**Background**

Electron microscope laboratories must coat non-conducting specimens with a few nanometres of gold, or they charge up under the beam. They need a benchtop sputter coater that one person can run between microscope sessions. We make small laboratory instruments and will build 200 a year. It is a middle-priced product.

**Goals**

- Coat six specimen stubs at once (12.7 mm heads, pins 3.2 x 8 mm). 20 nm of gold should take no more than two minutes of discharge.
- Reach 0.05 mbar within 10 minutes of starting.
- Let the user set the distance from gold to specimen table, at least from 25 to 50 mm, and watch the glow while coating.
- Clean specimens by a light etch in the same chamber.
- Time runs of up to 3 minutes.
- Keep the specimen table below 40 °C.
- Open the chamber with one hand and at most 25 N. It stays open by itself, and a careless push of 40 N on the opened part does no harm.

**Constraints**

- One self-contained unit, with nothing on the floor. It may take 600 mm of bench width and 650 mm of depth, over knobs and fittings and with the chamber open, and stand 700 mm high when closed.
- At most 50 kg, for two people to lift.
- 240 V, 50 Hz, at most 3 A, through a standard IEC appliance cord.
- Laboratory services: argon at up to 0.7 bar in 6 mm tube; water at 15 to 20 °C and 2 bar in hose of 4 mm bore; an exhaust hose of 10 mm bore.
- High tension is dead whenever the chamber is open or a routine service cover is off. A breaking chamber must not throw fragments at the user.
- No money for moulds or press tools. Our deburring tumbler takes pieces up to 300 mm long; longer ones are finished by hand.

**Design reasoning**

**What the glow asks for**

Gold sputters well in argon at 0.1 to 0.3 mbar, with 1 to 2 kV and about 20 mA. I therefore need a rotary pump, a fine argon leak and a supply of 2 kV. Six stubs on a 40 mm circle stand 20 mm apart, which leaves 7.3 mm between their heads. They reach out to a radius of 26.4 mm, so a 60 mm gold foil seen through a 55 mm mouth covers them all.

The chamber is 150 mm in bore and 116 mm high, about 2 litres. A 3 m3/h pump moves 0.83 l/s, so 0.05 mbar takes 2 / 0.83 x ln(1013 / 0.05) = 24 s, before outgassing and the pipe's resistance. Ten minutes leaves room for damp specimens. At 0.2 mbar the same pump swallows 50 l/min x 0.2 / 1013, or 10 sccm of argon.

**Chamber above, pump and supply below**

The pump's base is 160 mm wide, the electrical chassis 277 and the chamber's baseplate 197. Side by side they make 634 mm before any wall, over the 600 allowed. So the chamber stands on the deck. Pump, elbow and manifold put the deck at 328 mm.

The cabinet is 520 mm wide. Its side panels are 19 mm deep, which leaves a 482 mm opening for a 19 inch row of controls. Gauge, valves and high tension (HT) each draw out forward as a module. A moulded housing would need a tool that 200 a year can't carry. Tray, deck and sides are pans folded from 1.5 mm steel, screwed together from inside.

**A glass wall between two plates**

A metal chamber with a window shows the glow from one side only. A bell jar shows everything, but it must be blown, and lifted off with the HT lead on it. I take a cylinder cut from borosilicate tube, 165/150 mm, between an aluminium baseplate and lid. The atmosphere clamps the lid with 0.1 MPa over a 154 mm circle, 1.9 kN. The glass then carries a hoop stress of 0.1 x 82.5 / 7.5 = 1.1 MPa. The 15 mm lid would see 3.4 MPa as a solid plate; the stem's hole about doubles that, which is still little for 6061.

The O-rings are 3.5 mm thick. Their grooves, 2.1 deep, hold the glass 0.5 mm off the metal, so the rings are squeezed by a quarter and the glass's ends stay clear of the aluminium. A clear polycarbonate sleeve, 190/180 mm, stands round the glass and laps the lid's edge.

**The hinge**

The lid with its cathode weighs about 2 kg, 119 mm from the pivot: 2.3 N m. Two friction washers under 285 N of disc springs add 1.4 N m. At the tab, 220 mm out, that makes 17 N. The lid opens to 120 degrees, past its balance, and rests on a steel stop.

A lid fixed rigidly to its arm would touch the rear of the seal first. Mine hangs on three sprung shoulder screws with 0.5 mm of float, and settles flat.

The stop works on a short lever, at worst 10.4 mm. A 40 N push at the tab puts about 0.95 kN on the 6 mm pivot pin and bends it to about 210 MPa if both bushes share the load equally; the brake's pull adds 10. With all the load on one bush it sees 2 x 210 + 10 = 430 MPa. Soft 303 stainless yields at about 240 and would stay bent. I therefore turn the pin from 17-4PH stainless bar, bought hardened to H1025, which yields at about 1000.

**Moving the gold, not the table**

Either could move. The table carries water and, in etch, 2 kV, so it stays put. The cathode hangs on a polished 25 mm stem that slides through two O-rings in the lid. The atmosphere pushes the stem in with 49 N, and a collar with four clamp screws holds it. The gap from gold to table runs from 19.5 to 64 mm.

An earthed aluminium shield surrounds the live head, about 2 mm from the ring that clamps the gold, too close for a glow to strike there.

**A cold table at 2 kV**

The table is copper, brazed round a water channel. Even 2 kV at 50 mA, 100 W, warms 0.5 l/min of water by only 3 K. PTFE parts insulate the table from the baseplate. PTFE creeps, so a disc spring keeps 880 N on the joint.

Water conducts. In a hose of 4 mm bore, 1.8 m of tap water (20 ohm metres) has about 3 megohms and leaks 0.7 mA at 2 kV. Hence the long loops beside the pump, which end on earthed unions.

**The argon leak**

A blunt 30 degree cone on a 0.5 mm thread opens about 0.25 mm a turn. That suits the air valve, but is hopeless for 10 sccm. The gas needle has a taper of 1:100, ground and lapped into its seat, and opens 2.5 microns a turn. A shoulder lands before the taper can wedge.

**High tension**

A switched-mode supply would be lighter, but needs development that 200 a year repay slowly. I use a variable transformer ahead of a step-up transformer: 240 x 3170 / 470 = 1620 V, or 2.3 kV peak. The secondary is cast in 3 mm of epoxy. Relays send the output to the cathode or, for etch, to the table.

Lid switch, vacuum switch, gauge and two door switches stand in series with the HT contactor. The lid switch has 0.6 mm of travel at 8.7 mm from the pivot, so it lets go within 4 degrees.

**Making it**

Sheet parts are laser cut and folded. The pans, rear panels and lower front panel are too long for the tumbler, so their edges are brushed to a 0.3 mm break. So are the end frames, middle rail, ledges, ribs and chassis, whose break isn't in the model yet. Round parts are turned, and seal faces are cut in one chucking where they must run true. The manifold is turned from stainless and takes two welded KF16 stubs. The small bobbin and hose guide are printed in nylon powder. The secondary's epoxy needs a casting mould, for which there is no money; the winding must be bought in ready cast, or the buyer asked for a mould.

I buy the pump, vacuum fittings, gauge head, argon solenoid valve, meters, timer, switches, contactors and the 24 V supply.

**Putting it together**

Feet, pump and filter go on the tray, then the wired chassis, the sides and the end frames. The deck is built aside with baseplate, table, manifold and pillar, and lowered on. Seal, glass and guard follow, then the lid with its head. The rear panel and the front modules are fitted and connected last, before the rear cover and lower panel close the cabinet.

**Check against the brief**

- Six stubs: met; holes 3.3 x 9 mm.
- 20 nm in two minutes: to be tested. I expect about 20 nm a minute at 20 mA.
- 0.05 mbar in 10 minutes: to be tested; 24 s in theory.
- Gold to table 25 to 50 mm: met, 19.5 to 64.
- View of the glow: met, through clear glass and sleeve.
- Etch: provided; its effect is to be tested.
- Timer: met, 5 minutes.
- Table below 40 °C: to be tested; at 0.5 l/min the water leaves at about 23 °C at worst.
- Opening force 25 N: met, about 17, once the spare ring is off. Stays open: met. Push of 40 N: to be tested; the pin sees 430 MPa at most and yields at about 1000.
- Width: met, 520 mm. Depth: met, about 495 closed and 560 with the lid open and the cathode raised. Height: met, about 600, or 635 with the cathode raised.
- Mass 50 kg: I estimate 40 to 45 with oil; to be weighed.
- Current: met in running, 1.3 + 0.7 + 0.3 = 2.3 A of 3. The motor's starting surge, several times its 1.3 A, passes 3 A for a moment; whether the supply allows that is an open question to the buyer.
- Services: met at the rear unions and inlet: argon tube 6 mm, water hose 4 mm and exhaust hose 10 mm in bore, C14 for the cord.
- HT dead: not met yet; lid, lower panel and rear cover each drop the HT contactor; the reservoir then needs some seconds to bleed, which is to be tested. The other panels have no switch, so the machine is unplugged before they come off; the HT board sits under its own earthed cover. The rectifier's solder posts stand outside it and can hold the reservoir's charge, so they need a cover too.
- Fragments: the sleeve is in place; its strength is to be tested.
- Cost: not costed.

Some weak spots stay open; I accept only the looks of the pans' corners. The HT lead bends on 13 to 19 mm at hinge and cap, where 25 is usual, so it needs regular inspection. The cathode has no cooling and must rest after a long run at full power. Three minutes at 100 W give it up to 18 kJ; how hot its seals and PTFE get must be worked out before release, and current or time limited to suit. At 50 mA the ballast resistors heat their board to an estimated 120 °C. The pans' corners show their bend reliefs. The spare ring stowed round the stem must be lifted off before the lid opens. It needs a place off the lid, so that one hand can simply open the chamber.

Three changes come next. The model that follows has none of them yet, and all three hold up its release:

1. HT lead: bends of at least 25 mm at hinge and cap. The room for them, within the brief's depth and height, has to be worked out.
2. Reservoir: a discharge path that closes by itself when the HT contactor drops, its time tested against a quick opening of the lid.
3. Ballast resistors: clear of their board, whose heat at 50 mA has to be measured.

design.py (build123d, millimetres) builds the pieces and their assembly, and ends with product, the parts list, where each made piece names the folder of its shop programs. Its other words: bodies: what moves as one, the first standing still; joins: how the copies of a body hold; joints: a tree, each at 0 in the pose drawn; holds_by: the pair that keeps a setting, or hand, or load; loose: taken away before the rest moves; stops: copies that meet at the end of a range; followers: pushed along until they touch; order: each copy with the way it comes from, and how far; show: about six seconds of the product at work; yearly: how many are made in a year; spec: the ratings, loads, sizes and flows of such a product; drives: what moves each axis; tools: tool points with their payload; harnesses: wires and cables with their ends, holds and runs, cut to length. Part 1 of 7:

FILE: design.py
"""Benchtop DC sputter coater with its pump, gauge and high-tension (HT) supply in one cabinet. The controls face +x."""
import math
from collections import namedtuple

from build123d import *


# ---- Cabinet
DEPTH, WIDTH, BODY_H = 450, 520, 308
FOOT_D, FOOT_H, FOOT_SEAT = 25, 20, 5.6
FEET = [(x, y) for y in (-237, 237) for x in (-178, 178)]
PAN, LIP = 19, 10  # depth of the folded pans, and of their returned lips
SHEET, BEND_R = 1.5, 1.2
CORNER_GAP = 0.5  # the pans' corners keep their bend reliefs
EDGE_BREAK = 0.3  # on the cut edges of the pans and the long panels; small sheet pieces are tumbled instead
TRAY_TOP, DECK_Z = FOOT_H + PAN, FOOT_H + BODY_H
DECK_LIP, FLOOR_Z = DECK_Z - PAN, FOOT_H + SHEET
SIDE_H, MID_Z = DECK_LIP - TRAY_TOP, (DECK_LIP + TRAY_TOP) / 2
OPENING = WIDTH / 2 - PAN  # half of the 19 inch opening
RECESS, PANEL_T, PANEL_GAP = 8, 2.5, 0.4
PANEL_X = DEPTH / 2 - RECESS
FRAME_X = PANEL_X - PANEL_T  # the end frames' faces, front and rear
FRAME_W, FRAME_H, FRAME_FLANGE, FRAME_EDGE = 514, SIDE_H - 2 * SHEET, 26, 12
WINDOW_W, WINDOW_H = 444, 242
LEDGE_W, LEDGE_LEG, LEDGE_L = 18, 15, DEPTH - 2 * (LIP + CORNER_GAP)
RIB_W, RIB_H, RIB_SCREWS = 26, 16, [(10, x) for x in (-90, 0, 90)]
TRAY_RIB_Y, DECK_RIB_PITCH = -55, 236
CORNER_X, SIDE_SCREW_Y = 196, WIDTH / 2 - SHEET - LEDGE_W / 2
SIDE_SCREWS = [(x, y) for y in (-SIDE_SCREW_Y, SIDE_SCREW_Y) for x in (-CORNER_X, 0, CORNER_X)]
EDGE_LINE, MID_LINE = 7.5, 5.5  # panel screws from the pans, and from the seam between the rows
MID_RAIL_H, MID_RAIL_L, MID_RAIL_SCREWS = 26, 490, [(7.5, y) for y in (-85, 0)]
STIFFENER_T, STIFFENER_D, STIFFENER_TAIL = 4, 204, (170, 90)

# ---- Front panels: (y, z) in the product's frame
ROW_Z = (MID_Z + DECK_LIP) / 2
MODULE_W = 110
GAUGE_SPAN, VALVE_SPAN, HT_SPAN = (-2 * MODULE_W, -MODULE_W), (-MODULE_W, 0), (0, 2 * MODULE_W)
SCREW_INSET = 6
MODULE_SCREWS_Y = [y for a, b in (GAUGE_SPAN, VALVE_SPAN, HT_SPAN) for y in (a + SCREW_INSET, b - SCREW_INSET)]
MODULE_SCREWS = [(y, z) for y in MODULE_SCREWS_Y for z in (MID_Z + MID_LINE, DECK_LIP - EDGE_LINE)]
LOWER_SCREWS_Y = (MODULE_SCREWS_Y[0], MODULE_SCREWS_Y[-1])
LOWER_SCREWS = [(y, z) for y in LOWER_SCREWS_Y for z in (TRAY_TOP + EDGE_LINE, MID_Z - MID_LINE)]
BAR_SCREWS = [(y, z) for y, z in MODULE_SCREWS + LOWER_SCREWS if abs(z - MID_Z) == MID_LINE]  # beside the seam between the rows
RIM_SCREWS = [p for p in MODULE_SCREWS + LOWER_SCREWS if p not in BAR_SCREWS]
RACK_Y, RACK_PITCH = 232.5, 57.15  # IEC 60297 holes of a 3U unit
RACK_SCREWS = [(y, ROW_Z + z) for y in (-RACK_Y, RACK_Y) for z in (-RACK_PITCH / 2, RACK_PITCH / 2)]
GAUGE_METER, GAUGE_LAMP = (-163, 270), (-164, 209)
GAUGE_PILLARS, GAUGE_PILLAR_L = [(y, 208) for y in MODULE_SCREWS_Y[:2]], 30
VALVES = [(-84, 275), (-84, 216)]  # gas, air
HT_METERS = [(39.5, 270.5), (39.5, 216.5)]  # kV, mA
START_BUTTONS, STOP_BUTTONS, LAMPS = ([(y, z) for z in (222, 202)] for y in (90, 110, 130))  # HT above, mains below
VOLTAGE_KNOB, KNOB_SWEEP, KNOB_SET = (110, 251), 300, 155
KNOB_SCALE, KNOB_TICKS = (12, 15), 11
TIMER, TIMER_CUT, TIMER_SWEEP = (180, 266), 45, 300  # DIN 48 x 48 cut-out
KEY_BANK, KEY_PITCH, KEY_H, KEY_STROKE = (175, 204), 14, 14, 3
KEYS = [(KEY_BANK[0] + (k - 1.5) * KEY_PITCH, KEY_BANK[1]) for k in range(4)]
KEY_SCREWS = [(-20, 0), (20, 0)]
HT_PILLARS, HT_PILLAR_L = [(7, 286), (7, 206), (214, 286), (214, 222)], 40
CONTROL_PLATE_T, CONTROL_PLATE_Z, PLATE_EARTH = 2, (194, 293), (154, 222)
METER_T, TIMER_BEZEL = 8, 6
METER_L, TIMER_L, KEY_BANK_L, VARIAC_D, VARIAC_L = 24, 64, 28, 84, 56  # behind the panel
HT_METER = dict(bezel=(46, 38), window=(40, 22), rise=5.5, barrel=32, studs=[(-18, -13), (18, -13)], rest=125)
PRESSURE_METER = dict(bezel=(92, 50), window=(85, 37), rise=3, barrel=38, studs=[(-36, -17), (36, -17)], rest=130)
BUTTON_STROKE, BUTTON_L, LAMP_BUSH, LAMP_L = 1.5, 26, 8, 16
START_BUTTON = dict(bush=12, body=16, stem=8.5, cap=8.5, top=5.5, stroke=BUTTON_STROKE)
STOP_BUTTON = dict(bush=7, body=12, stem=4, cap=6.5, top=7, stroke=BUTTON_STROKE)
DOOR_SWITCH, DOOR_PUSH = dict(bush=12, body=16, stem=6, cap=7, top=20, stroke=5), 3.5  # behind the lower panel and the rear cover
BRACKET_W, BRACKET_LEG, BRACKET_REACH, FRONT_SWITCH_Z, REAR_SWITCH_Y = 22, 22, 16, 130, -15
BRACKET_DEPTH = DOOR_SWITCH["top"] - DOOR_PUSH + PANEL_T
TAG_L, TAG_W, TAG_T = 5, 2.8, 0.5  # solder tags of the bought parts
BLADE_L, MAINS_BLADE = 7, 4.8  # push-on tabs to IEC 61210, 2.8 or 4.8 x 0.5
VALVE_BAR, VALVE_L, VALVE_NOSE, VALVE_SEAT, VALVE_INLET = 20, 36, (14, 9), 24, 20.5
SPINDLE_THREAD, SPINDLE_PITCH, SHAFT_D, SHAFT_FLAT = 10, 0.5, 6, 1.5
SEAT_D, SEAT_L, SEAT_TAPER, NEEDLE_NECK, SPINDLE_SEAL, KNOB_SOCKET = 3, 4, 1 / 100, 4.6, -14, 12
NEEDLE_TIP_D, NEEDLE_TIP_L = 2.4, 1.2  # its conical tip stays in the seat when fully open, and leads the taper back in
SPINDLE_STOP, GAS_TURNS, AIR_TURNS = -4, 9, 3
VALVE_TAP, VALVE_CORE, SEAL_BORE, SEAL_BORE_END = -2, -6, 7, -18
VALVE_KNOB_GAP = 7.5
SPINDLE_THREADED, SPINDLE_END = (VALVE_TAP + 1, VALVE_NOSE[1]), PANEL_T + VALVE_KNOB_GAP + KNOB_SOCKET

# ---- Rear panel, and the cover below it: (y, z) in the product's frame
GAS_UNION, GAS_UNION_L = (-207, 295), 38.5
REAR_SCREWS_Y, REAR_SEAM = (-180, -60, 60, 180), 200
REAR_PANEL_SCREWS = [(y, z) for y in REAR_SCREWS_Y for z in (REAR_SEAM + MID_LINE, DECK_LIP - EDGE_LINE)]
REAR_COVER_SCREWS = [(y, z) for y in REAR_SCREWS_Y for z in (TRAY_TOP + EDGE_LINE, REAR_SEAM - MID_LINE)]
REAR_SCREWS = REAR_PANEL_SCREWS + REAR_COVER_SCREWS
WATER_UNIONS, EXHAUST_UNION, MAINS_INLET = [(-76, 232), (-46, 232)], (-175, 272), (185, 240)
STRAP_W, STRAP_T, STRAP_EYE = 18, 0.8, (-28, 232)
SOLENOID, SOLENOID_SCREWS, RESTRICTOR_L = (-13, 275), [(-7, 0), (7, 0)], 10
INLET_SCREWS, INLET_PINS, INLET_L = [(-20, 0), (20, 0)], [(-7, 3), (7, 3), (0, 7)], 32  # IEC 60320 C14: live, neutral, earth
INLET_CUT, INLET_T, PANEL_STUD = (27.5, 32), 3, (185, 278)
MAINS_SWITCH, ROCKER_CUT, ROCKER_L, ROCKER_PIVOT, ROCKER_TILT = (135, 240), (22, 19.2), 15, 1, 10
FUSE_HOLDER, FUSE_HOLDER_L = (85, 240), 26
BARB_L, BARB_RISE, UNION_L, SOLENOID_H = 18, 12, 22, 44
VENT_SLOT, VENT_PITCH, VENT_COUNT = (44, 4), 9, 12
PANEL_VENTS, COVER_VENTS = [(-106, 270)], [(y, z) for y in (-150, 110) for z in (94, 148)]

# ---- Chamber: (x, y) from its axis
CX, CY = -11, -81
BASE_D, BASE_T, BASE_RIM, GLASS_SEAT = 197, 13, 11, 10
GLASS_D, GLASS_BORE, GLASS_H, GLASS_EDGE = 165, 150, 116, 0.3
GLASS_GAP = 0.5  # under full vacuum the O-rings still hold the glass so far off the metal
GUARD_D, GUARD_BORE, GUARD_H = 190, 180, 126
LID_D, LID_T = 173, 15
BASE_TOP, GLASS_Z = DECK_Z + BASE_T, DECK_Z + GLASS_SEAT + GLASS_GAP
LID_Z = GLASS_Z + GLASS_H + GLASS_GAP
LID_TOP = LID_Z + LID_T
DECK_HOLE, BASE_PCD, BASE_TAP, LID_TAP = 173, 184, 7.6, 8
GLASS_RECESS, GLASS_LEAD_IN = (GLASS_BORE - 5, GLASS_D + 3), 1.5
PORT, PORT_BORE, PORT_PCD = (-34, -52), 16, 36
PORT_TAP = 6.5  # the manifold's screw holes end well under the glass's recess
ANODE_STUD, ANODE_STUD_L, ANODE_STUD_IN = (-64, 22), 20, 6  # earths baseplate and lid
GAS_PORTS, GAS_BORE = [(58, 0), (56, 30)], 2.5  # argon, air
BARB_THREAD, BARB_TAP, BARB_CORE = 5, 6, 4.2  # the M5 ports of gas and water
TABLE_D, TABLE_TOP_T, TABLE_BODY_T, TABLE_LIFT = 100, 10.5, 8.5, 2
TABLE_HOLE, STALK_D, STALK_L, TABLE_WASHER_T = 26, 20, 46, 14  # the washer's height is the creepage path for 2.3 kV
STALK_SOCKET, TABLE_TAG_T, TABLE_TAG_EYE = 3, 2, 26
Disc = namedtuple("Disc", "outside bore thick height")  # a DIN 2093 disc spring, at its fitted height
TABLE_DISC, TERMINAL_DISC, HINGE_DISC = Disc(40, 20.4, 1, 1.65), Disc(12.5, 6.2, 0.7, 0.85), Disc(12.5, 6.2, 0.5, 0.6)  # 880, 460 and 285 N
TABLE_COVER, TABLE_COVER_Y, HOSE_PORT = (66, 72, 58), 7, 20
WATER_PORTS, WATER_RING, WATER_SPOKE, WATER_DEPTH = [(0, -5), (0, 5)], (56, 72), 6, 3.5
STUB_PCD, STUB_HOLE, STUB_DEPTH = 40, 3.3, 9  # for specimen stubs with pins of 3.2 x 8
PLUG, PLUG_THREAD, LID_EARTH = (0, 55), 12, (-78, -11)
PLUG_HEAD, PLUG_SLOT, PLUG_TAP = (22, 8), 2, 12
GLASS_RING, STEM_RING, TABLE_RING, PORT_RING = (154, 3.5), (25, 2.5), (30, 2), (20, 2)  # O-rings, bore and cord
CATHODE_RING, SMALL_RING, SPINDLE_RING = (54, 2), (14, 2), (4.5, 1.5)
GROOVE = {3.5: (2.1, 5.4), 2.5: (2.15, 3), 2: (1.5, 2.7), 1.5: (1.2, 2)}  # depth and width by cord
GLASS_RING_FREE, GLASS_RING_GRIP = 150, 0.45  # its bore as bought, and its press on the groove's inner wall, which keeps it in the open lid
STEM_SEALS = (4.5, 10.5)  # above the lid's underside

# ---- Cathode: heights from the shield's lower edge
HEAD_Z, SHIELD_D, SHIELD_H, SHIELD_WALL = 387.5, 72, 33, 1.4
SHIELD_THREAD, HEAD_RIM, FINE_RELIEF = 70, 1, 1.2  # the shield screws up against the head plate's rim
TARGET_D, TARGET_T, TARGET_Z, TARGET_LIP = 60, 0.2, 4, 1
SHIELD_MOUTH, SHIELD_LIP = 55, 1  # the lip hides the target ring from the glow, across a dark space of 2
CUP_D, CUP_BORE, CUP_BOSS, CUP_FLOOR, CUP_TOP = 62, 50, 21.6, 7.2, 21
TOMMY_D, TOMMY_Z = 2.5, 17.5
LIVE_D, MAGNET, TARGET_RING_TOP, CUP_THREAD_END = 65, (45, 22, 8), 13, 14
SLEEVE_D, SLEEVE_BORE, ROD_TAP, TERMINAL_FLATS, SOLDER_CUP = 9, 7, 11, 10, (2, 4)
HEAD_PLATE_T = 6
STEM_Z = SHIELD_H - HEAD_PLATE_T
STEM_D, STEM_BORE, STEM_THREAD, STEM_L = 25, 12, 22, 98
STEM_R = STEM_D / 2 - 0.03  # a sliding fit in the lid
ROD_D, ROD_Z, ROD_L, TOP_BUSH_T, SPIGOT_L, TERMINAL_H = 6, 12, 134, 8, 15, 21
CAP_D, CAP_H, CAP_Z, CAP_ROOF = 35, 76, 490, 5.4
CAP_BUSH, CAP_SCREW, CAP_GRUB_Z = (-3, 0), (8, 5), 15
CORD_HOLE, CORD_HEAD, CORD_PANEL, CORD_TAIL, CORD_WELL = (11.1, 10), (14.1, 6), 2.4, 9, 15  # the strain relief bush, sunk into the roof
CORD_SEAT = CAP_H - CAP_ROOF + CORD_PANEL
SCREEN_TAG_L, SCREEN_TAG_T, SCREEN_TAG_TURN, SCREEN_HOLE = 8, 0.5, 145, 2.5  # the tail of the lead's screen comes up through the roof into the tag's eye
CAP_SOCKET, CAP_BORE = 24, 24
COLLAR_D, COLLAR_H, COLLAR_PCD = 50, 10, 38
PAD_D, PAD_L, LOCK_SCREW_L = 2.4, 3, 10
TERMINAL_SEAT, TERMINAL_STACK = STEM_Z + STEM_L + TOP_BUSH_T + 1.6, 2 * (TERMINAL_DISC.height + TERMINAL_DISC.thick)  # two nested pairs on an M6 washer
TERMINAL_Z = TERMINAL_SEAT + TERMINAL_STACK
CATHODE_TRAVEL = [LID_TOP + COLLAR_H - CAP_Z, LID_Z - HEAD_Z - SHIELD_H]  # cap on the collar, head under the lid
RING_D, RING_H, RING_WALL, RING_TILT, RING_FOOT = 69, 34, 1.5, 7, 23.5  # the spare ring; its low edge stands RING_FOOT ahead of the axis
RING_LIFT = 125  # takes it off over the cap and the HT lead's loop
TAB_T, TAB_W, TAB_FLAT, TAB_RISE, TAB_ANGLE = 2.5, 25, 23, 16, 20
TAB_SCREWS = [(LID_D / 2 - 6, y) for y in (-6, 6)]

# ---- Hinge: x and z from the pivot, y from the chamber's axis
PIVOT_X, PIVOT_Z, PIN_D, PIN_L, LID_OPEN = -130, 482, 6, 60, 120
PILLAR_W, PILLAR_T, PILLAR_R, PILLAR_FRONT, PILLAR_BACK = 50, 2, 2, 16, -15
PILLAR_TOP, WEB_TOP, PILLAR_BOTTOM = 8.5, -18, DECK_Z - PIVOT_Z
CHEEK_FRONT, COVER_T, PILLAR_COVER_BACK, PILLAR_COVER_TOP = 14.5, 1.2, -17.5, 3
PILLAR_COVER_SCREWS = [(-8.5, -84), (-8.5, -134)]
WEB_HOLES, WEB_HOLE_D = [(14, z) for z in (-33.5, -43.5, -123)], 2.5
PILLAR_FOOT_T, CABLE_HOLE, DECK_BUSH_BORE = 6, 14, 10
PILLAR_SCREWS = [(x, y) for x in (-8, 8) for y in (-16, 16)]
ARM_W, ARM_T, ARM_NOSE, ARM_TAIL, ARM_WALL, ARM_FLOOR = 42, 14, 74, 14, 5, 3
ARM_COVER_SCREWS, ARM_TOP_SCREW, ARM_COVER_END, NOSE_HOLE_Z = (42, 67), 6, 72.5, 1.5
NOSE_HEAD, NOSE_TAIL = (9.5, 1.5), 6  # the grommet that grips the HT lead
ARM_TRAY, ARM_HEEL, ARM_CORNER, ARM_EDGE = 33, -7, 3, 0.8
ARM_FORK, PRONG_Z = (-14, 11), -3  # the gap between the prongs, and their underside
CABLE_Y, CABLE_SLOT, NOSE_HOLE, NOSE_WALL, ARM_TOP_TAP, HANGER_HOLE = -9.5, (36, 11), 8, 3, 4.6, 4.3
ARM_INSIDE, SLOT_Y = ARM_W - 2 * ARM_WALL, ARM_FORK[0] + CABLE_SLOT[1] / 2
HANGERS = [(48, 0), (63.5, -11), (63.5, 11)]
HANGER_GAP = PIVOT_Z - ARM_T / 2 - LID_TOP
HANGER_SPRING = dict(wire=0.6, outer=8, active_coils=3, free_length=12)  # 8 N as fitted
HANGER_SLEEVE, LID_FLOAT = (6, 4.2), 0.5  # the lid can tilt 1.8 degrees on the arm
LEVELLER, LEVELLER_L, LEVELLER_GAP = (40, 10), 12, 0.7  # the screw that ends the hanging lid's droop, so that it lands flat on the slack O-rings
BUSH_D, BUSH_L, PIN_GROOVE, CLIP_RISE = 8, 6, (5.5, 0.8), 1.4
LINING = (16, 6.2, PILLAR_W / 2 - PILLAR_T - ARM_W / 2)  # two friction washers brake the lid with 1.4 N m
BRAKE_W, BRAKE_PLATE_T, BRAKE_DISCS = 16, 1.5, 4
BRAKE_DEPTH = BRAKE_PLATE_T + BRAKE_DISCS * HINGE_DISC.height
STOP_SCREWS_Z, STOP_BOTTOM, STOP_BACK = (-23, -70), -77, 6
STOP_FRONT, STOP_TOP = PILLAR_FRONT - PILLAR_T, -ARM_T / 2 - 0.5
LEAD_GROOVE, LEAD_FLOOR, SWITCH_BAY = 10, 11, (-12, 14)
PUSH_ROD, PUSH_ROD_D, SWITCH_Z, SWITCH_T, SWITCH_PUSH = (8.7, 8), 3, -52, 6.4, 0.6  # with the glass out, the arm meets its stop before the plunger bottoms
SETTER_THREAD, SETTER_L, SETTER_OUT = 4, 10, 1.3  # the screw in the arm that sets the switch, and how far it stands out
SWITCH_SCREWS, SWITCH_PIN, SWITCH_TAGS = [(-4.75, 0), (4.75, 0)], (-2.5, 8.9), (-8, 0.8, 8)

# ---- Pump and foreline
KF_D, KF_RIM, KF_RECESS, KF_RECESS_H, KF_TUBE, KF_BORE, KF_WEB, KF_ARM = 30, 3, 17.2, 2.5, 20, 16, 3.9, 40  # KF16, ISO 2861
KF_SLOPE, KF_RING, KF_STUB, HOSE_L = math.tan(math.radians(15)), (18, 5), 30, 100
PUMP_L, PUMP_W, PUMP_H, PUMP_BASE, PUMP_AXIS = 390, 120, 185, 11, 77
PUMP_INLET, PUMP_EXHAUST = (150, 17), (60, -33)
DRAIN_Z, DRAIN_THREAD, DRAIN_PITCH, DRAIN_TAP, COCK_AXIS, DRAIN_BORE, DRAIN_HOSE_L = 30, 13.16, 1.337, 9, 13, 9.5, 200  # G1/4
PUMP_FEET = [(x, y) for x in (-97.5, 97.5) for y in (-70, 70)]
MOUNT_D, MOUNT_WAIST, MOUNT_H = 20, 14, 20
MANIFOLD_X, MANIFOLD_Y = CX + PORT[0], CY + PORT[1]
HOSE_X = MANIFOLD_X + KF_ARM + KF_WEB
INLET_X = HOSE_X + HOSE_L + KF_WEB + KF_ARM
PUMP_X, PUMP_Y, PUMP_Z = INLET_X - PUMP_INLET[0], MANIFOLD_Y - PUMP_INLET[1], FLOOR_Z + MOUNT_H
PUMP_TOP = PUMP_Z + PUMP_H
LINE_Z = PUMP_TOP + KF_WEB + KF_ARM
MANIFOLD_D, MANIFOLD_L, MANIFOLD_FLANGE, MANIFOLD_FLOOR, MANIFOLD_WAY = 28, 78, (46, 5), 9, 15.5
MANIFOLD_BORE_L, DRILL_CONE = 68, math.tan(math.radians(20))
FILTER_X, FILTER_Y, FILTER_OUTLET = PUMP_X + PUMP_EXHAUST[0], PUMP_Y + PUMP_EXHAUST[1], (38, 58)
PIRANI_L, VACUUM_SWITCH_L, VACUUM_SWITCH_THREAD, CLAMP_BOLT_X = 85, 32, 10, 30.5
MOTOR_D, MOTOR_L, MOTOR_BOX, MOTOR_BOX_W, PUMP_RPM = 115, 165, (90, 68), 74, 1400

# ---- Supply chassis
CHASSIS_X, CHASSIS_Y, CHASSIS_T, SPACER_L = (-185, 185), (-40, 237), 3, 14
CHASSIS_Z = FLOOR_Z + SPACER_L + CHASSIS_T
CHASSIS_SCREWS = [(x, y) for x in (-160, -72, 177) for y in (-32, 212)]
DIN_AT, DIN_L, DIN_H, DIN_SCREWS = (-120, 122), 180, 7.5, (-84, 84)
RailDevice = namedtuple("RailDevice", "width height depth nose shoulder poles")
BREAKER, CONTACTOR = RailDevice(35.6, 85, 68, 45, 44, 2), RailDevice(45, 58, 73, 35, 51, 3)
TERMINAL, END_STOP, DIN_ENTRY = RailDevice(5.2, 48, 42, 33, 31.5, 1), RailDevice(8, 46, 28, 20, 14, 0), 20
COIL_PITCH, COIL_ENTRY = 24, 62
BREAKER_AT, CONTACTORS_AT, TERMINALS_AT, END_STOPS_AT = 61.3, (-12, -57.5), [40.5 - 5.4 * k for k in range(6)], (-84.2, 83.3)  # along the rail
JUMPERS, JUMPER_SLOT, JUMPER_GRIP = [(0, 2, -4), (1, 3, 4)], (3, 3, 14), 0.04  # the two terminals that each one bridges, and its row of slots
EARTH_STUDS = {"supply": (-58, 200), "module": (-54, 150), "deck": (-176, -6), "panel": (-176, -28)}
EARTH_NUT_H, LUG_T = 4.6, 0.8  # a serrated nut fixes each stud; the crimped ring lugs lie on it, under a lock nut
LID_LUG_L, LUG_BARREL = 11, (3.4, 1.6, 5)
LUG_MOUTH = Plane((LID_LUG_L, 0, LUG_BARREL[0] / 2 + 0.1), x_dir=(0, 1, 0), z_dir=(1, 0, 0))
DUCT, DUCT_WALL, DUCT_MOUTH, DUCT_SLOT, DUCT_SCREWS = (168, 15, 22), 1.2, 10, (4, 12), [(-75, 0), (75, 0)]  # slot: width and pitch
REAR_DUCT_X, MIDDLE_DUCT_X, SIDE_DUCT_Y = -176, -72, 228  # mains in the middle duct, 24 V in the other two
DUCTS = [(REAR_DUCT_X, 114, 90), (MIDDLE_DUCT_X, 78, 90), (-56, SIDE_DUCT_Y, 0)]  # middle and turn
RECTIFIER, RECTIFIER_AT, RECTIFIER_FOOT, RECTIFIER_SCREWS = (22, 46, 16), (80, 140), 3, [(0, -28), (0, 28)]
SUPPLY, SUPPLY_AT, SUPPLY_SCREWS = (78, 51, 28), (-120, 2), [(-27.5, 0), (27.5, 0)]
BOARD_T, BOARD_INSET, BOARD_PILLAR_L = 1.6, 5, 15
HT_BOARD, HT_BOARD_AT = (130, 90), (10, 28)
CONTROL_BOARD, CONTROL_BOARD_AT = (70, 150), (133, 115)
GAUGE_BOARD, GAUGE_BOARD_Z = (109, 44), 223
# No two headers of a board are alike, so each plug fits its own header only.
Socket = namedtuple("Socket", "at pins turn series", defaults=(2, 90, "XH"))  # an upright JST header; with one pin, a hole for a soldered lead
SOCKET_PITCH = {"XH": 2.5, "PH": 2}
HT_SOCKETS = {"plus": Socket((50, -5), 1), "minus": Socket((50, 24), 1), "cathode": Socket((-59, 18), 1), "table": Socket((-59, -2), 1), "earth": Socket((-28, -36), 1),
              "kV meter": Socket((56, -24)), "mA meter": Socket((46, -31), series="PH"), "relays": Socket((35, -37), 4)}
CONTROL_SOCKETS = {"supply": Socket((-28, -44)), "gauge": Socket((10, -68), 3, 0), "relays": Socket((-28, -57), 4), "contactors": Socket((-28, 50), 5),
                   "interlocks": Socket((-28, -20), 8), "modes": Socket((28, 46), 10), "buttons": Socket((28, -25), 12)}
SHARED_PLUGS = {  # the leads that end in one plug of the control board, and their pins
    "contactors": {"HT contactor": (1, 2), "pump contactor": (4, 5)},
    "interlocks": {"vacuum switch": (1, 2), "lid switch": (3, 4), "solenoid": (5, 6), "front switch": (7, 8)},
    "modes": {"timer": (1, 2, 3, 4), "keys": (5, 6, 7, 8, 9, 10)},
    "buttons": {"HT start": (1, 2), "mains start": (3, 4), "HT stop": (5, 6), "mains stop": (7, 8), "HT lamp": (9, 10), "mains lamp": (11, 12)}}
CONTROL_LEADS = {lead: (name, pins) for name, socket in CONTROL_SOCKETS.items() for lead, pins in SHARED_PLUGS.get(name, {name: range(1, socket.pins + 1)}).items()}
CONTROL_NETS = {
    "supply": ["+24V_IN", "GND"], "mains stop": ["+24V", "MAINS_HOLD"], "mains start": ["MAINS_HOLD", "K1_COIL"],
    "pump contactor": ["RUN", "GND"], "mains lamp": ["RUN", "GND"], "gauge": ["RUN", "GND", "VACUUM_OK"],
    "front switch": ["RUN", "FRONT_SHUT"], "lid switch": ["FRONT_SHUT", "LID_SHUT"], "vacuum switch": ["READY", "LID_SHUT"], "solenoid": ["READY", "VACUUM_OK"],
    "keys": ["READY", "SPUTTER", "ETCH", "HT_FREE", "START", "TIMED"], "relays": ["SPUTTER", "GND", "ETCH", "TRIP"], "timer": ["HT", "GND", "HT_HOLD", "TIMED"],
    "HT stop": ["ARMED", "HT_FREE"], "HT start": ["START", "K2_COIL"], "HT contactor": ["HT", "GND"], "HT lamp": ["HT", "GND"]}
GAUGE_SOCKETS = {"supply": Socket((127, 208), 3, 0), "head": Socket((202.5, 208), 3, 0, "PH"), "meter": Socket((191, 208), 2, 0, "PH"), "lamp": Socket((138, 208), 2, 0)}
HT_COVER, HOOD_FOOT, HT_COVER_VENTS = (146, 106, 60), 13, 10
WIRE_PORT, WIRE_SLIT, WIRE_PORT_Z = 9, 3.5, 82  # the wires enter by grommets, and slip out through the slits when the cover is lifted
WIRE_PORTS = {"minus": (1, 24), "plus": (1, -5), "meters": (1, -26), "relays": (1, -40), "earth": (-1, -36)}  # which end, and where along it
HT_JACKS = {"cathode": (-57, 18), "table": (-57, -24)}
JACK_D, JACK_L, JACK_THREAD, JACK_PITCH, JACK_TAIL, JACK_NUT = 9.6, 20, 9.5, 0.794, 20, (12.7, 2.4)  # SHV bulkhead jack, IEC 60498, thread 3/8-32
HT_COVER_SCREWS = [(x, y) for x in (-55, 55) for y in (-61, 61)]
TABLE_COVER_SCREWS = [(x, TABLE_COVER_Y + y) for x in (-44, 44) for y in (-20, 20)]
TRANSFORMER_AT, TONGUE, STACK, CORE_LIFT = (10, 158), 36, 50, 4  # EI 108 laminations
LIMB = TONGUE / 2
CORE_BOLTS = [(x, z) for z in (LIMB / 2, 4.5 * LIMB) for x in (-2.5 * LIMB, 2.5 * LIMB)]
BOBBIN_WALL, BOBBIN_PLAY, COIL_BUILD, COIL_H, COIL_WRAP, RESIN = 1.2, 0.3, 12, 22.5, 0.5, 3
BOBBIN_H, COIL_REACH = COIL_H + 2 * BOBBIN_WALL, LIMB - 0.5
PRIMARY = dict(turns=470, wire=0.56, volts=240, amps=0.7)
SECONDARY = dict(turns=3170, wire=0.2, volts=1620, amps=0.1)  # 50 mA DC draw 87 mA
CLAMP_FOOT, CLAMP_SCREWS = 30, [(x, STACK / 2 + 23) for x in (-38, 38)]

# ---- Cables and hoses
HT_WIRE_D, LEAD_D, PUMP_CABLE_D = 3, 5, 5.7
HOSE_D, HOSE_BORE, EXHAUST_D, EXHAUST_BORE, HOSE_GRIP, HOSE_PINCH = 6, 4, 14, 10, 13, 0.2
HOSE_BEND = 10  # radius, in diameters
WATER_LAPS, WATER_LOOP, WATER_LANE, WATER_PITCH = 3, (180, 66, 189, 200), -79, 6.5  # the loops' length, their floor, their top, and the last one's top
GUIDE_AT, GUIDE_T, GUIDE_FOOT, GUIDE_SCREWS = (102, -33), 8, 4, [(-9, 0), (9, 0)]
CLIP_W, CLIP_T, CLIP_REACH, LOOM_CLIP = 7, 1.2, 8, 3.2  # P-clips: the band, from screw to cable, the small bore
LEAD_CLIP, LEAD_CLIP_TURN = (40.5, CABLE_Y + CLIP_REACH), 12  # the HT lead's clip in the arm, turned toward the nose
SADDLE, SADDLE_FOOT, SADDLE_REACH, TIE_SLOT = (7, 8, 7), 2, 9, (3.2, 1.6)  # tie saddles: the bridge, the foot, and from bridge to screw
WELD_STUD_L, WELD_FLANGE, TIE_POST_L = 6, (4.5, 0.8), 50
# The saddles' bridges, and the way in which the bundle runs over each
CHASSIS_SADDLES = {"pump": (MIDDLE_DUCT_X, -22, -90), "supply": (-125, -31, 180), "side": (58, SIDE_DUCT_Y, 0), "feed": (-25, 99, 0), "meter tail": (135, 2, 0)}
POST_SADDLES = {"feed post": (42, 99.5, 0), "board post": (118, 200, -90), "relay post": (116, 22, -90), "secondary post": (84, 200, -60), "bridge post": (91.5, 88, -90)}
PLATE_FACE_SADDLES = {"meters": (22, 198.5, -90), "buttons": (66, 198.5, -90)}
PLATE_BACK_SADDLES = {"variac": (140, 198.5, -90), "timer": (178, 209, -90)}
REAR_BAR_SADDLES = {name: (y, REAR_SEAM - SADDLE_REACH, -90) for name, y in {"bond": -35, "deck drop": 8, "riser": 34, "fuse": 112, "switch": 160}.items()}
REAR_PANEL_SADDLES = {"bonds": (125, 266, 180), "bonds end": (45, 252, 180)}
DECK_SADDLE, STIFFENER_SADDLE, LEAD_SADDLES = (-155, -3, 140), (-118, -45, 150), {"lead": (-96, -6, 60), "Pirani": (-160, -176, -35)}
PILLAR_SADDLES = {"pillar": (-1, -112, -90), "lid switch": (12, -104, -90)}
GLAND_THREAD, GLAND_L, GLAND_NUT = 12, 19, (15, 2.8)

# ---- Fasteners and directions
PITCH = {2: 0.4, 3: 0.5, 4: 0.7, 5: 0.8, 6: 1}
CLEAR = {3: 3.4, 4: 4.5, 5: 5.5, 6: 6.6}
SUNK_HEAD, FACE_SINK = 6.72, 6.3  # countersinks for ISO 10642 M3 and ISO 7046 M3
RELIEF, THREAD_EDGE = 1.5, 0.7  # width and depth of the relief behind a turned thread of pitch 1
CLINCH = {3: (4.2, 6.3), 4: (5.4, 7.9), 5: (6.4, 8.7)}  # shank and body of the clinch nuts
WASHER_M6 = (12, 6.4, 1.6)
UP, DOWN = (Align.CENTER, Align.CENTER, Align.MIN), (Align.CENTER, Align.CENTER, Align.MAX)
X, Y, Z = Vector(1, 0, 0), Vector(0, 1, 0), Vector(0, 0, 1)


# ================================================================ Features

def around(diameter, count, start=0):
    """Points evenly spaced on a circle."""
    angles = [math.radians(start + k * 360 / count) for k in range(count)]
    return [(diameter / 2 * math.cos(a), diameter / 2 * math.sin(a)) for a in angles]


def shifted(points, by):
    return [(u + by[0], v + by[1]) for u, v in points]


def row(count, pitch):
    """Points evenly spaced along x."""
    return [((k - (count - 1) / 2) * pitch, 0) for k in range(count)]


def saddle_screws(saddles):
    return [shifted(around(2 * SADDLE_REACH, 1, turn + 180), (u, v))[0] for u, v, turn in saddles.values()]


def corners(size):
    """A board's four mounting holes."""
    return [(u * (size[0] / 2 - BOARD_INSET), v * (size[1] / 2 - BOARD_INSET)) for u in (-1, 1) for v in (-1, 1)]


BASE_SCREWS = around(BASE_PCD, 6, 30)
PORT_SCREWS = around(PORT_PCD, 3, 60)
COLLAR_SCREWS = around(COLLAR_PCD, 4, 45)
LID_SCREWS = COLLAR_SCREWS + TAB_SCREWS + [LID_EARTH] + shifted(HANGERS, (PIVOT_X - CX, 0))
STUBS = around(STUB_PCD, 6)
SCREEN_EYE = shifted(around(2 * SCREEN_TAG_L, 1, SCREEN_TAG_TURN), CAP_SCREW)[0]


def turned(*points):
    """The half section (radius, z) of a round piece."""
    with BuildSketch(Plane.XZ) as section:
        Polygon(*points, align=None)
    return section.sketch


def threaded_end(diameter, tip, shoulder):
    """The outline of a male thread, from its chamfered tip through its relief to the shoulder."""
    major, root, way = diameter / 2, diameter / 2 - THREAD_EDGE, math.copysign(1, shoulder - tip)
    return [(root, tip), (major, tip + way * THREAD_EDGE), (major, shoulder - way * RELIEF), (root, shoulder - way * RELIEF), (root, shoulder)]


def annulus(outside, bore, z=0):
    with BuildSketch(Plane.XY.offset(z)) as ring:
        Circle(outside / 2)
        Circle(bore / 2, mode=Mode.SUBTRACT)
    return ring.sketch


def hexagon(flats, z=0):
    with BuildSketch(Plane.XY.offset(z)) as outline:
        RegularPolygon(flats / 2, 6, major_radius=False)
    return outline.sketch


def oblong(u, v, radius=0, on=Plane.XY):
    """A rectangle from u[0] to u[1] and from v[0] to v[1]."""
    with BuildSketch(on) as outline:
        with Locations((sum(u) / 2, sum(v) / 2)):
            Rectangle(u[1] - u[0], v[1] - v[0])
        if radius:
            fillet(outline.vertices(), radius)
    return outline.sketch


def about(size, middle=0):
    return middle - size / 2, middle + size / 2


def folded(path, on, thick=SHEET, radius=BEND_R):
    """The section of a folded sheet whose metal lies to the left of the path."""
    points = [Vector(p) for p in path]
    ways = [(b - a).normalized() for a, b in zip(points, points[1:])]
    lefts = [Z.cross(w) for w in (ways[0], *ways, ways[-1])]
    others = [p + (a + b) * (thick / (1 + a.dot(b))) for p, a, b in zip(points, lefts, lefts[1:])]
    with BuildSketch(on) as section:
        Polygon(*points, *others[::-1], align=None)
        for point, other, before, after in zip(points[1:], others[1:], ways, ways[1:]):
            outer, inner = (point, other) if before.cross(after).Z > 0 else (other, point)
            fillet(section.vertices().sort_by_distance(inner)[0], radius)
            fillet(section.vertices().sort_by_distance(outer)[0], radius + thick)
    return section.sketch


def holes(places, diameter, depth=None, on=Plane.XY):
    """Holes into the face "on" of the piece being built; right through it if they have no depth."""
    with Locations(*[on.location * Pos(*p) for p in places]):
        Cylinder(diameter / 2, depth or 4 * WIDTH, align=DOWN if depth else Align.CENTER, mode=Mode.SUBTRACT)


def tapped(places, size, depth, on=Plane.XY):
    """Blind metric threads, drilled two pitches deeper."""
    holes(places, size, depth, on)
    holes(places, size - PITCH[size], depth + 2 * PITCH[size], on)


def below(places):
    """Points of the plan as they lie on Plane.YX, an underside."""
    return [(y, x) for x, y in places]


def countersunk(places, z, across=SUNK_HEAD):
    """For M3 screws, flush with the face at z."""
    with Locations(*[(x, y, z) for x, y in places]):
        CounterSinkHole(CLEAR[3] / 2, across / 2, counter_sink_angle=90)


def radial(angle, radius, z):
    """The plane that touches a cylinder about z, looking outward."""
    out = X.rotate(Axis.Z, angle)
    return Plane(out * radius + Z * z, x_dir=Z.cross(out), z_dir=out)


def face_groove(ring, z, way):
    """An O-ring's groove in the face at z, sunk upward (1) or downward (-1). The ring hugs its inner wall."""
    depth, width = GROOVE[ring[1]]
    extrude(annulus(ring[0] + 2 * width, ring[0], z), way * depth, mode=Mode.SUBTRACT)


def seated(ring):
    """How far an O-ring's middle lies inside its groove."""
    return GROOVE[ring[1]][0] / 2


def ticks(centre, radii, start, sweep, count, z, width=0.5):
    """The marks of a scale, clockwise from the angle start."""
    with BuildSketch(Plane.XY.offset(z)) as marks:
        with Locations(centre), PolarLocations(sum(radii) / 2, count, start, -sweep, endpoint=True):
            Rectangle(radii[1] - radii[0], width)
    return marks.sketch


def d_shaft(z, play=0):
    """The section of a 6 mm shaft with its flat."""
    with BuildSketch(Plane.XY.offset(z)) as section:
        Circle(SHAFT_D / 2 + play)
        with Locations((0, -SHAFT_FLAT - play)):
            Rectangle(2 * SHAFT_D, SHAFT_D, align=(Align.CENTER, Align.MAX), mode=Mode.SUBTRACT)
    return section.sketch


def tag_row(count, pitch, on):
    """The roots of a row of solder tags on a face, z outward."""
    return [on.location * Pos(*p) for p in row(count, pitch)]


def back(depth):
    """The rear face of a control that reaches so far behind z = 0."""
    return Plane((0, 0, -depth), x_dir=X, z_dir=-Z)


def solder_tags(roots):
    with Locations(*roots):
        Box(TAG_T, TAG_W, TAG_L, align=UP)


def blades(roots, width=TAG_W):
    with Locations(*roots):
        Box(TAG_T, width, BLADE_L, align=UP)


METER_TAGS, BUTTON_TAGS, LAMP_TAGS = tag_row(2, 14, back(METER_L)), tag_row(2, 5, back(BUTTON_L)), tag_row(2, 4, back(LAMP_L))
TIMER_TAGS, KEY_TAGS = tag_row(4, 8, back(TIMER_L)), tag_row(6, 9, radial(-90, KEY_H / 2, 12))
VARIAC_TAGS = tag_row(3, 10, back(VARIAC_L).shift_origin((0, -15, -VARIAC_L)))  # brush, neutral, live
SOLENOID_TAGS, VACUUM_SWITCH_TAGS = tag_row(2, 8, Plane.XY.offset(SOLENOID_H)), tag_row(2, 8, radial(90, 15, VACUUM_SWITCH_L - 10))
ROCKER_TAGS = [tag for y in (1, -6.5) for tag in tag_row(2, 11, back(ROCKER_L).shift_origin((0, y, -ROCKER_L)))]  # two in, two out
FUSE_TAGS = tag_row(2, 7, back(FUSE_HOLDER_L))
RECTIFIER_LEADS = tag_row(4, 11, Plane((0, 0, RECTIFIER[2]), x_dir=Y, z_dir=Z))  # minus, plus and two AC
COIL_TERMINALS = tag_row(2, COIL_PITCH, radial(-90, CONTACTOR.nose / 2 - 2, COIL_ENTRY))  # A1 and A2, a tier above the poles
SUPPLY_TERMINALS = tag_row(5, 9, Plane((SUPPLY[0] / 2 - 7, 0, SUPPLY[2] / 2), x_dir=-Y, z_dir=Z))  # live, neutral, earth, 0 V, 24 V

# ================================================================ Cabinet

LEDGE_NUTS = [(x, -LEDGE_W / 2) for x, y in SIDE_SCREWS if y > 0]
RIB_SIDE, MID_RAIL_SOLE = Plane.ZX.offset(RIB_W / 2), Plane(-Y * MID_RAIL_H / 2, x_dir=-Z, z_dir=-Y)  # the faces that carry P-clips


def pan(length, width, edge):
    """A folded pan on z = 0, with lips returned at both ends. The walls run on to close the corners."""
    bend, end, flank = BEND_R + SHEET, length / 2, width / 2
    with BuildPart() as part:
        extrude(folded([(-flank, PAN), (-flank, 0), (flank, 0), (flank, PAN)], Plane.YZ), end - bend, both=True)
        extrude(folded([(LIP - end, PAN), (-end, PAN), (-end, 0), (end, 0), (end, PAN), (end - LIP, PAN)], Plane.XZ), flank - bend - CORNER_GAP, both=True)
        ear = (bend + CORNER_GAP, PAN - bend - CORNER_GAP)
        for side in (-1, 1):
            extrude(oblong(about(length), (ear[0], PAN), on=Plane.XZ.offset(side * (width - SHEET) / 2)), SHEET / 2, both=True)
            extrude(oblong(about(width - 2 * (SHEET + CORNER_GAP)), ear, on=Plane.YZ.offset(side * (length - SHEET) / 2)), SHEET / 2, both=True)
        if edge:  # all round the rim; no finger reaches into the bend reliefs
            rim = part.faces().filter_by(lambda face: any(abs(e.length - SHEET) < 0.01 for e in face.edges()))
            chamfer(rim.edges().filter_by(lambda e: e.length > 2 * bend), edge)
    return part.part


def make_tray(edge=EDGE_BREAK):
    with BuildPart() as part:
        add(pan(DEPTH, WIDTH, edge))
        floor = Plane.XY.offset(SHEET)
        holes(FEET, CLINCH[5][0], SHEET, floor)
        holes(shifted(PUMP_FEET, (PUMP_X, PUMP_Y)), CLEAR[6], SHEET, floor)
        holes(CHASSIS_SCREWS, CLEAR[4], SHEET, floor)
    return part.part


def deck_holes():
    """What passes through the deck and its stiffener."""
    holes([(CX, CY)], DECK_HOLE)
    holes([(PIVOT_X, CY)], CABLE_HOLE)
    holes(shifted(BASE_SCREWS, (CX, CY)) + shifted(PILLAR_SCREWS, (PIVOT_X, CY)), CLEAR[4])


def make_deck(edge=EDGE_BREAK):
    with BuildPart() as part:
        add(pan(DEPTH, WIDTH, edge), rotation=(180, 0, 0))
        deck_holes()
    return part.part


def make_ledge():
    """An angle whose leg, y = 0, is spot welded to the wall of tray or deck; a side panel is screwed to its flange. It is"""
    with BuildPart() as part:
        extrude(folded([(0, -LEDGE_LEG), (0, 0), (-LEDGE_W, 0)], Plane.YZ), LEDGE_L / 2, both=True)
        holes(LEDGE_NUTS, CLINCH[4][0])
    return part.part


def make_pan_rib():
    """A channel whose web, z = 0, is spot welded into a pan: beside the pump, and on either side of the chamber. It is"""
    half = RIB_W / 2
    with BuildPart() as part:
        extrude(folded([(-half, RIB_H), (-half, 0), (half, 0), (half, RIB_H)], Plane.YZ), LEDGE_L / 2, both=True)
        holes(RIB_SCREWS, CLINCH[3][0], SHEET, RIB_SIDE)
    return part.part


def make_deck_stiffener():
    with BuildPart() as part:
        with BuildSketch() as plan:
            with Locations((CX, CY)):
                Circle(STIFFENER_D / 2)
                Rectangle(*STIFFENER_TAIL, align=(Align.MAX, Align.CENTER))
            fillet(plan.vertices().filter_by(lambda v: v.X < CX), 10)
        extrude(amount=-STIFFENER_T)
        deck_holes()
    return part.part


def make_side_panel(edge=EDGE_BREAK):
    """Lies on its outer face, with y upward in the machine."""
    with BuildPart() as part:
        add(pan(DEPTH, SIDE_H, edge))
        holes([(x, WIDTH / 2 - y) for x, y in SIDE_SCREWS if y > 0], CLEAR[4], on=Plane.XZ)
    return part.part


def end_frame(windows, panel_screws):
    """Stands inside the side panels' flanges, its face on z = 0; x and y are the machine's y and z. It is"""
    (left, right), (low, high), bend = about(FRAME_W), about(FRAME_H, MID_Z), BEND_R + SHEET
    with BuildPart() as part:
        extrude(folded([(high, -FRAME_FLANGE), (high, 0), (low, 0), (low, -FRAME_FLANGE)], Plane.YZ), FRAME_W / 2, both=True)
        with Locations((left, MID_Z), (right, MID_Z)):  # reliefs at the ends of the upright edges
            Box(2 * (bend + 1), WINDOW_H + 4, 2 * SHEET, mode=Mode.SUBTRACT)
        extrude(folded([(right, -FRAME_EDGE), (right, 0), (left, 0), (left, -FRAME_EDGE)], Plane.XZ.offset(-MID_Z)), WINDOW_H / 2, both=True)
        for heights in windows:
            extrude(oblong(about(WINDOW_W), heights, 3), -SHEET, mode=Mode.SUBTRACT)
        holes(panel_screws, CLINCH[3][0], SHEET)
        holes([(y, CORNER_X - FRAME_X) for y in (-SIDE_SCREW_Y, SIDE_SCREW_Y)], CLEAR[4], on=Plane.XZ)
    return part.part


def make_front_frame():
    (low, high), bar = about(WINDOW_H, MID_Z), about(MID_RAIL_H, MID_Z)
    with BuildPart() as part:
        add(end_frame([(low, bar[0]), (bar[1], high)], RIM_SCREWS))
        holes(BAR_SCREWS, CLEAR[4])  # their nuts sit in the middle rail
        holes(RACK_SCREWS, CLINCH[4][0])
    return part.part


def make_rear_frame():
    (low, high), bar = about(WINDOW_H, MID_Z), about(MID_RAIL_H, REAR_SEAM)
    with BuildPart() as part:
        add(end_frame([(low, bar[0]), (bar[1], high)], REAR_SCREWS))
        holes([(-GAS_UNION[0], GAS_UNION[1])], 13)
    return part.part


def make_switch_bracket():
    """Spot welded behind a frame, whose face is z = 0; it holds a door switch in the window, which begins at y = 0. It is"""
    path = [(-BRACKET_LEG, -2 * SHEET), (0, -2 * SHEET), (0, -BRACKET_DEPTH), (BRACKET_REACH + BRACKET_W / 2, -BRACKET_DEPTH)]
    with BuildPart() as part:
        extrude(folded(path, Plane.YZ), BRACKET_W / 2, both=True)
        holes([(0, BRACKET_REACH)], DOOR_SWITCH["bush"] + 0.3)
    return part.part


def make_middle_rail():
    """A channel, spot welded behind the front frame's bar"""
    half = MID_RAIL_H / 2
    with BuildPart() as part:
        extrude(folded([(half, -FRAME_EDGE), (half, 0), (-half, 0), (-half, -FRAME_EDGE)], Plane.YZ), MID_RAIL_L / 2, both=True)
        holes(shifted(BAR_SCREWS, (0, -MID_Z)), CLINCH[3][0])
        holes(MID_RAIL_SCREWS, CLINCH[3][0], SHEET, MID_RAIL_SOLE)
    return part.part


def panel(span, heights, screws, thick=PANEL_T, edge=0, vented=()):
    """A flat panel, its face on z = 0; x and y are the machine's y and z."""
    with BuildPart() as part:
        extrude(oblong((span[0] + PANEL_GAP, span[1] - PANEL_GAP), (heights[0] + PANEL_GAP, heights[1] - PANEL_GAP), 1), -thick)
        if vented:
            extrude(vents(vented), -thick, mode=Mode.SUBTRACT)
        if edge:
            chamfer(part.faces().filter_by(Axis.Z).edges(), edge)
        if screws:
            holes([p for p in screws if span[0] < p[0] < span[1]], CLEAR[3])
    return part.part


def make_lower_panel(edge=EDGE_BREAK):
    return panel(about(2 * OPENING), (TRAY_TOP, MID_Z), LOWER_SCREWS, edge=edge)


def make_rack_ear():
    with BuildPart() as part:
        add(panel((HT_SPAN[1], OPENING), about(DECK_LIP - MID_Z), []))
        holes([(RACK_Y, z) for z in about(RACK_PITCH)], CLEAR[4])
    return part.part


def meter_holes(at, meter):
    holes([at], meter["barrel"] + 1)
    holes(shifted(meter["studs"], at), CLEAR[3])


def make_gauge_panel():
    with BuildPart() as part:
        add(panel(GAUGE_SPAN, (MID_Z, DECK_LIP), MODULE_SCREWS))
        meter_holes(GAUGE_METER, PRESSURE_METER)
        holes([GAUGE_LAMP], LAMP_BUSH + 0.3)
        countersunk(GAUGE_PILLARS, 0, FACE_SINK)
    return part.part


def make_valve_panel():
    with BuildPart() as part:
        add(panel(VALVE_SPAN, (MID_Z, DECK_LIP), MODULE_SCREWS))
        holes(VALVES, VALVE_NOSE[0] + 0.3)
    return part.part


def make_ht_panel():
    with BuildPart() as part:
        add(panel(HT_SPAN, (MID_Z, DECK_LIP), MODULE_SCREWS))
        for at in HT_METERS:
            meter_holes(at, HT_METER)
        holes(START_BUTTONS, START_BUTTON["bush"] + 0.3)
        holes(STOP_BUTTONS, STOP_BUTTON["bush"] + 0.3)
        holes(LAMPS, LAMP_BUSH + 0.3)
        holes([VOLTAGE_KNOB], SHAFT_D + 2)
        countersunk(HT_PILLARS, 0, FACE_SINK)
        extrude(oblong(about(TIMER_CUT, TIMER[0]), about(TIMER_CUT, TIMER[1])), -PANEL_T, mode=Mode.SUBTRACT)
        extrude(oblong(about(4 * KEY_PITCH + 1, KEY_BANK[0]), about(KEY_H + 1.5, KEY_BANK[1]), 1), -PANEL_T, mode=Mode.SUBTRACT)
        extrude(ticks(VOLTAGE_KNOB, KNOB_SCALE, 90, KNOB_SWEEP, KNOB_TICKS, 0), -0.3, mode=Mode.SUBTRACT)
        with BuildSketch():  # the arc that joins the ticks
            SlotArc(Edge.make_circle(KNOB_SCALE[0], Plane.XY.shift_origin((*VOLTAGE_KNOB, 0)), 90 - KNOB_SWEEP, 90), 0.5)
        extrude(amount=-0.3, mode=Mode.SUBTRACT)
    return part.part


def make_control_plate():
    """Stands behind the HT panel and carries the variable transformer and the key bank"""
    with BuildPart() as part:
        extrude(oblong(HT_SPAN, CONTROL_PLATE_Z, 3), -CONTROL_PLATE_T)
        extrude(oblong(about(TIMER_CUT + 4, TIMER[0]), (TIMER[1] - TIMER_CUT / 2 - 2, DECK_LIP), 2), -CONTROL_PLATE_T, mode=Mode.SUBTRACT)
        holes(HT_PILLARS, CLEAR[3])
        holes([VOLTAGE_KNOB], 10.3)
        holes([PLATE_EARTH], CLEAR[4])
        holes(shifted(KEY_SCREWS, KEY_BANK), CLEAR[3])
        holes(saddle_screws(PLATE_FACE_SADDLES | PLATE_BACK_SADDLES), CLINCH[3][0])
    return part.part


def vents(places):
    with BuildSketch() as slots, Locations(*places), GridLocations(VENT_PITCH, 0, VENT_COUNT, 1):
        SlotOverall(*VENT_SLOT, rotation=90)
    return slots.sketch


def make_rear_cover(edge=EDGE_BREAK):
    """Its inner face lies on z = 0. Nothing is fixed to it: it comes off for breaker, contactors and motor. It is"""
    return panel(about(2 * OPENING), (TRAY_TOP, REAR_SEAM), REAR_COVER_SCREWS, SHEET, edge, COVER_VENTS)


def make_bonding_strap():
    """Lies under the nuts of both water unions and earths them, and with them the water. It is"""
    with BuildPart() as part:
        extrude(oblong((WATER_UNIONS[0][0] - STRAP_W / 2, STRAP_EYE[0] + 4), about(STRAP_W, STRAP_EYE[1]), 4), STRAP_T)
        holes(WATER_UNIONS, 10.3)
        holes([STRAP_EYE], 2)
    return part.part


def make_rear_panel(edge=EDGE_BREAK):
    """Its inner face lies on z = 0. It carries all services, and stays in place. It is"""
    with BuildPart() as part:
        add(panel(about(2 * OPENING), (REAR_SEAM, DECK_LIP), REAR_PANEL_SCREWS, SHEET, edge, PANEL_VENTS))
        holes([GAS_UNION], 8.3)
        holes(WATER_UNIONS, 10.3)
        holes([EXHAUST_UNION], 14.3)
        holes([FUSE_HOLDER], GLAND_THREAD + 0.3)
        holes([PANEL_STUD], CLEAR[4])
        holes(shifted(SOLENOID_SCREWS, SOLENOID) + shifted(INLET_SCREWS, MAINS_INLET), CLEAR[3])
        with BuildSketch():
            with Locations(MAINS_INLET):
                RectangleRounded(*INLET_CUT, 2)
            with Locations(MAINS_SWITCH):
                Rectangle(*ROCKER_CUT)
        extrude(amount=-SHEET, mode=Mode.SUBTRACT)
    return part.part


# ================================================================ Chamber

def make_baseplate():
    rim, spigot, hole, top = BASE_D / 2, GUARD_BORE / 2 - 0.5, TABLE_HOLE / 2, Plane.XY.offset(BASE_T)
    with BuildPart() as part:
        revolve(turned((hole, 0.5), (hole + 0.5, 0), (rim - 0.5, 0), (rim, 0.5), (rim, BASE_RIM - 1), (rim - 1, BASE_RIM), (spigot, BASE_RIM),
                       (spigot, BASE_T - 0.5), (spigot - 0.5, BASE_T), (hole + 0.5, BASE_T), (hole, BASE_T - 0.5)))
        inner, outer = (d / 2 for d in GLASS_RECESS)
        revolve(turned((inner, GLASS_SEAT), (outer, GLASS_SEAT), (outer, BASE_T - GLASS_LEAD_IN), (outer + GLASS_LEAD_IN, BASE_T), (inner - 0.5, BASE_T), (inner, BASE_T - 0.5)), mode=Mode.SUBTRACT)
        face_groove(GLASS_RING, GLASS_SEAT, -1)
        face_groove(TABLE_RING, BASE_T, -1)
        holes([PORT], PORT_BORE, BASE_T, top)
        holes(GAS_PORTS, GAS_BORE, BASE_T, top)
        tapped(below(GAS_PORTS), BARB_THREAD, BARB_TAP, Plane.YX)
        tapped(below([*BASE_SCREWS, ANODE_STUD]), 4, BASE_TAP, Plane.YX)
        tapped(below(shifted(PORT_SCREWS, PORT)), 4, PORT_TAP, Plane.YX)
        tapped(below(TABLE_COVER_SCREWS), 3, BARB_TAP, Plane.YX)
    return part.part


def tube(outside, bore, length, edge=0):
    with BuildPart() as part:
        extrude(annulus(outside, bore), length)
        if edge:
            chamfer(part.edges().filter_by(GeomType.CIRCLE), edge)
    return part.part
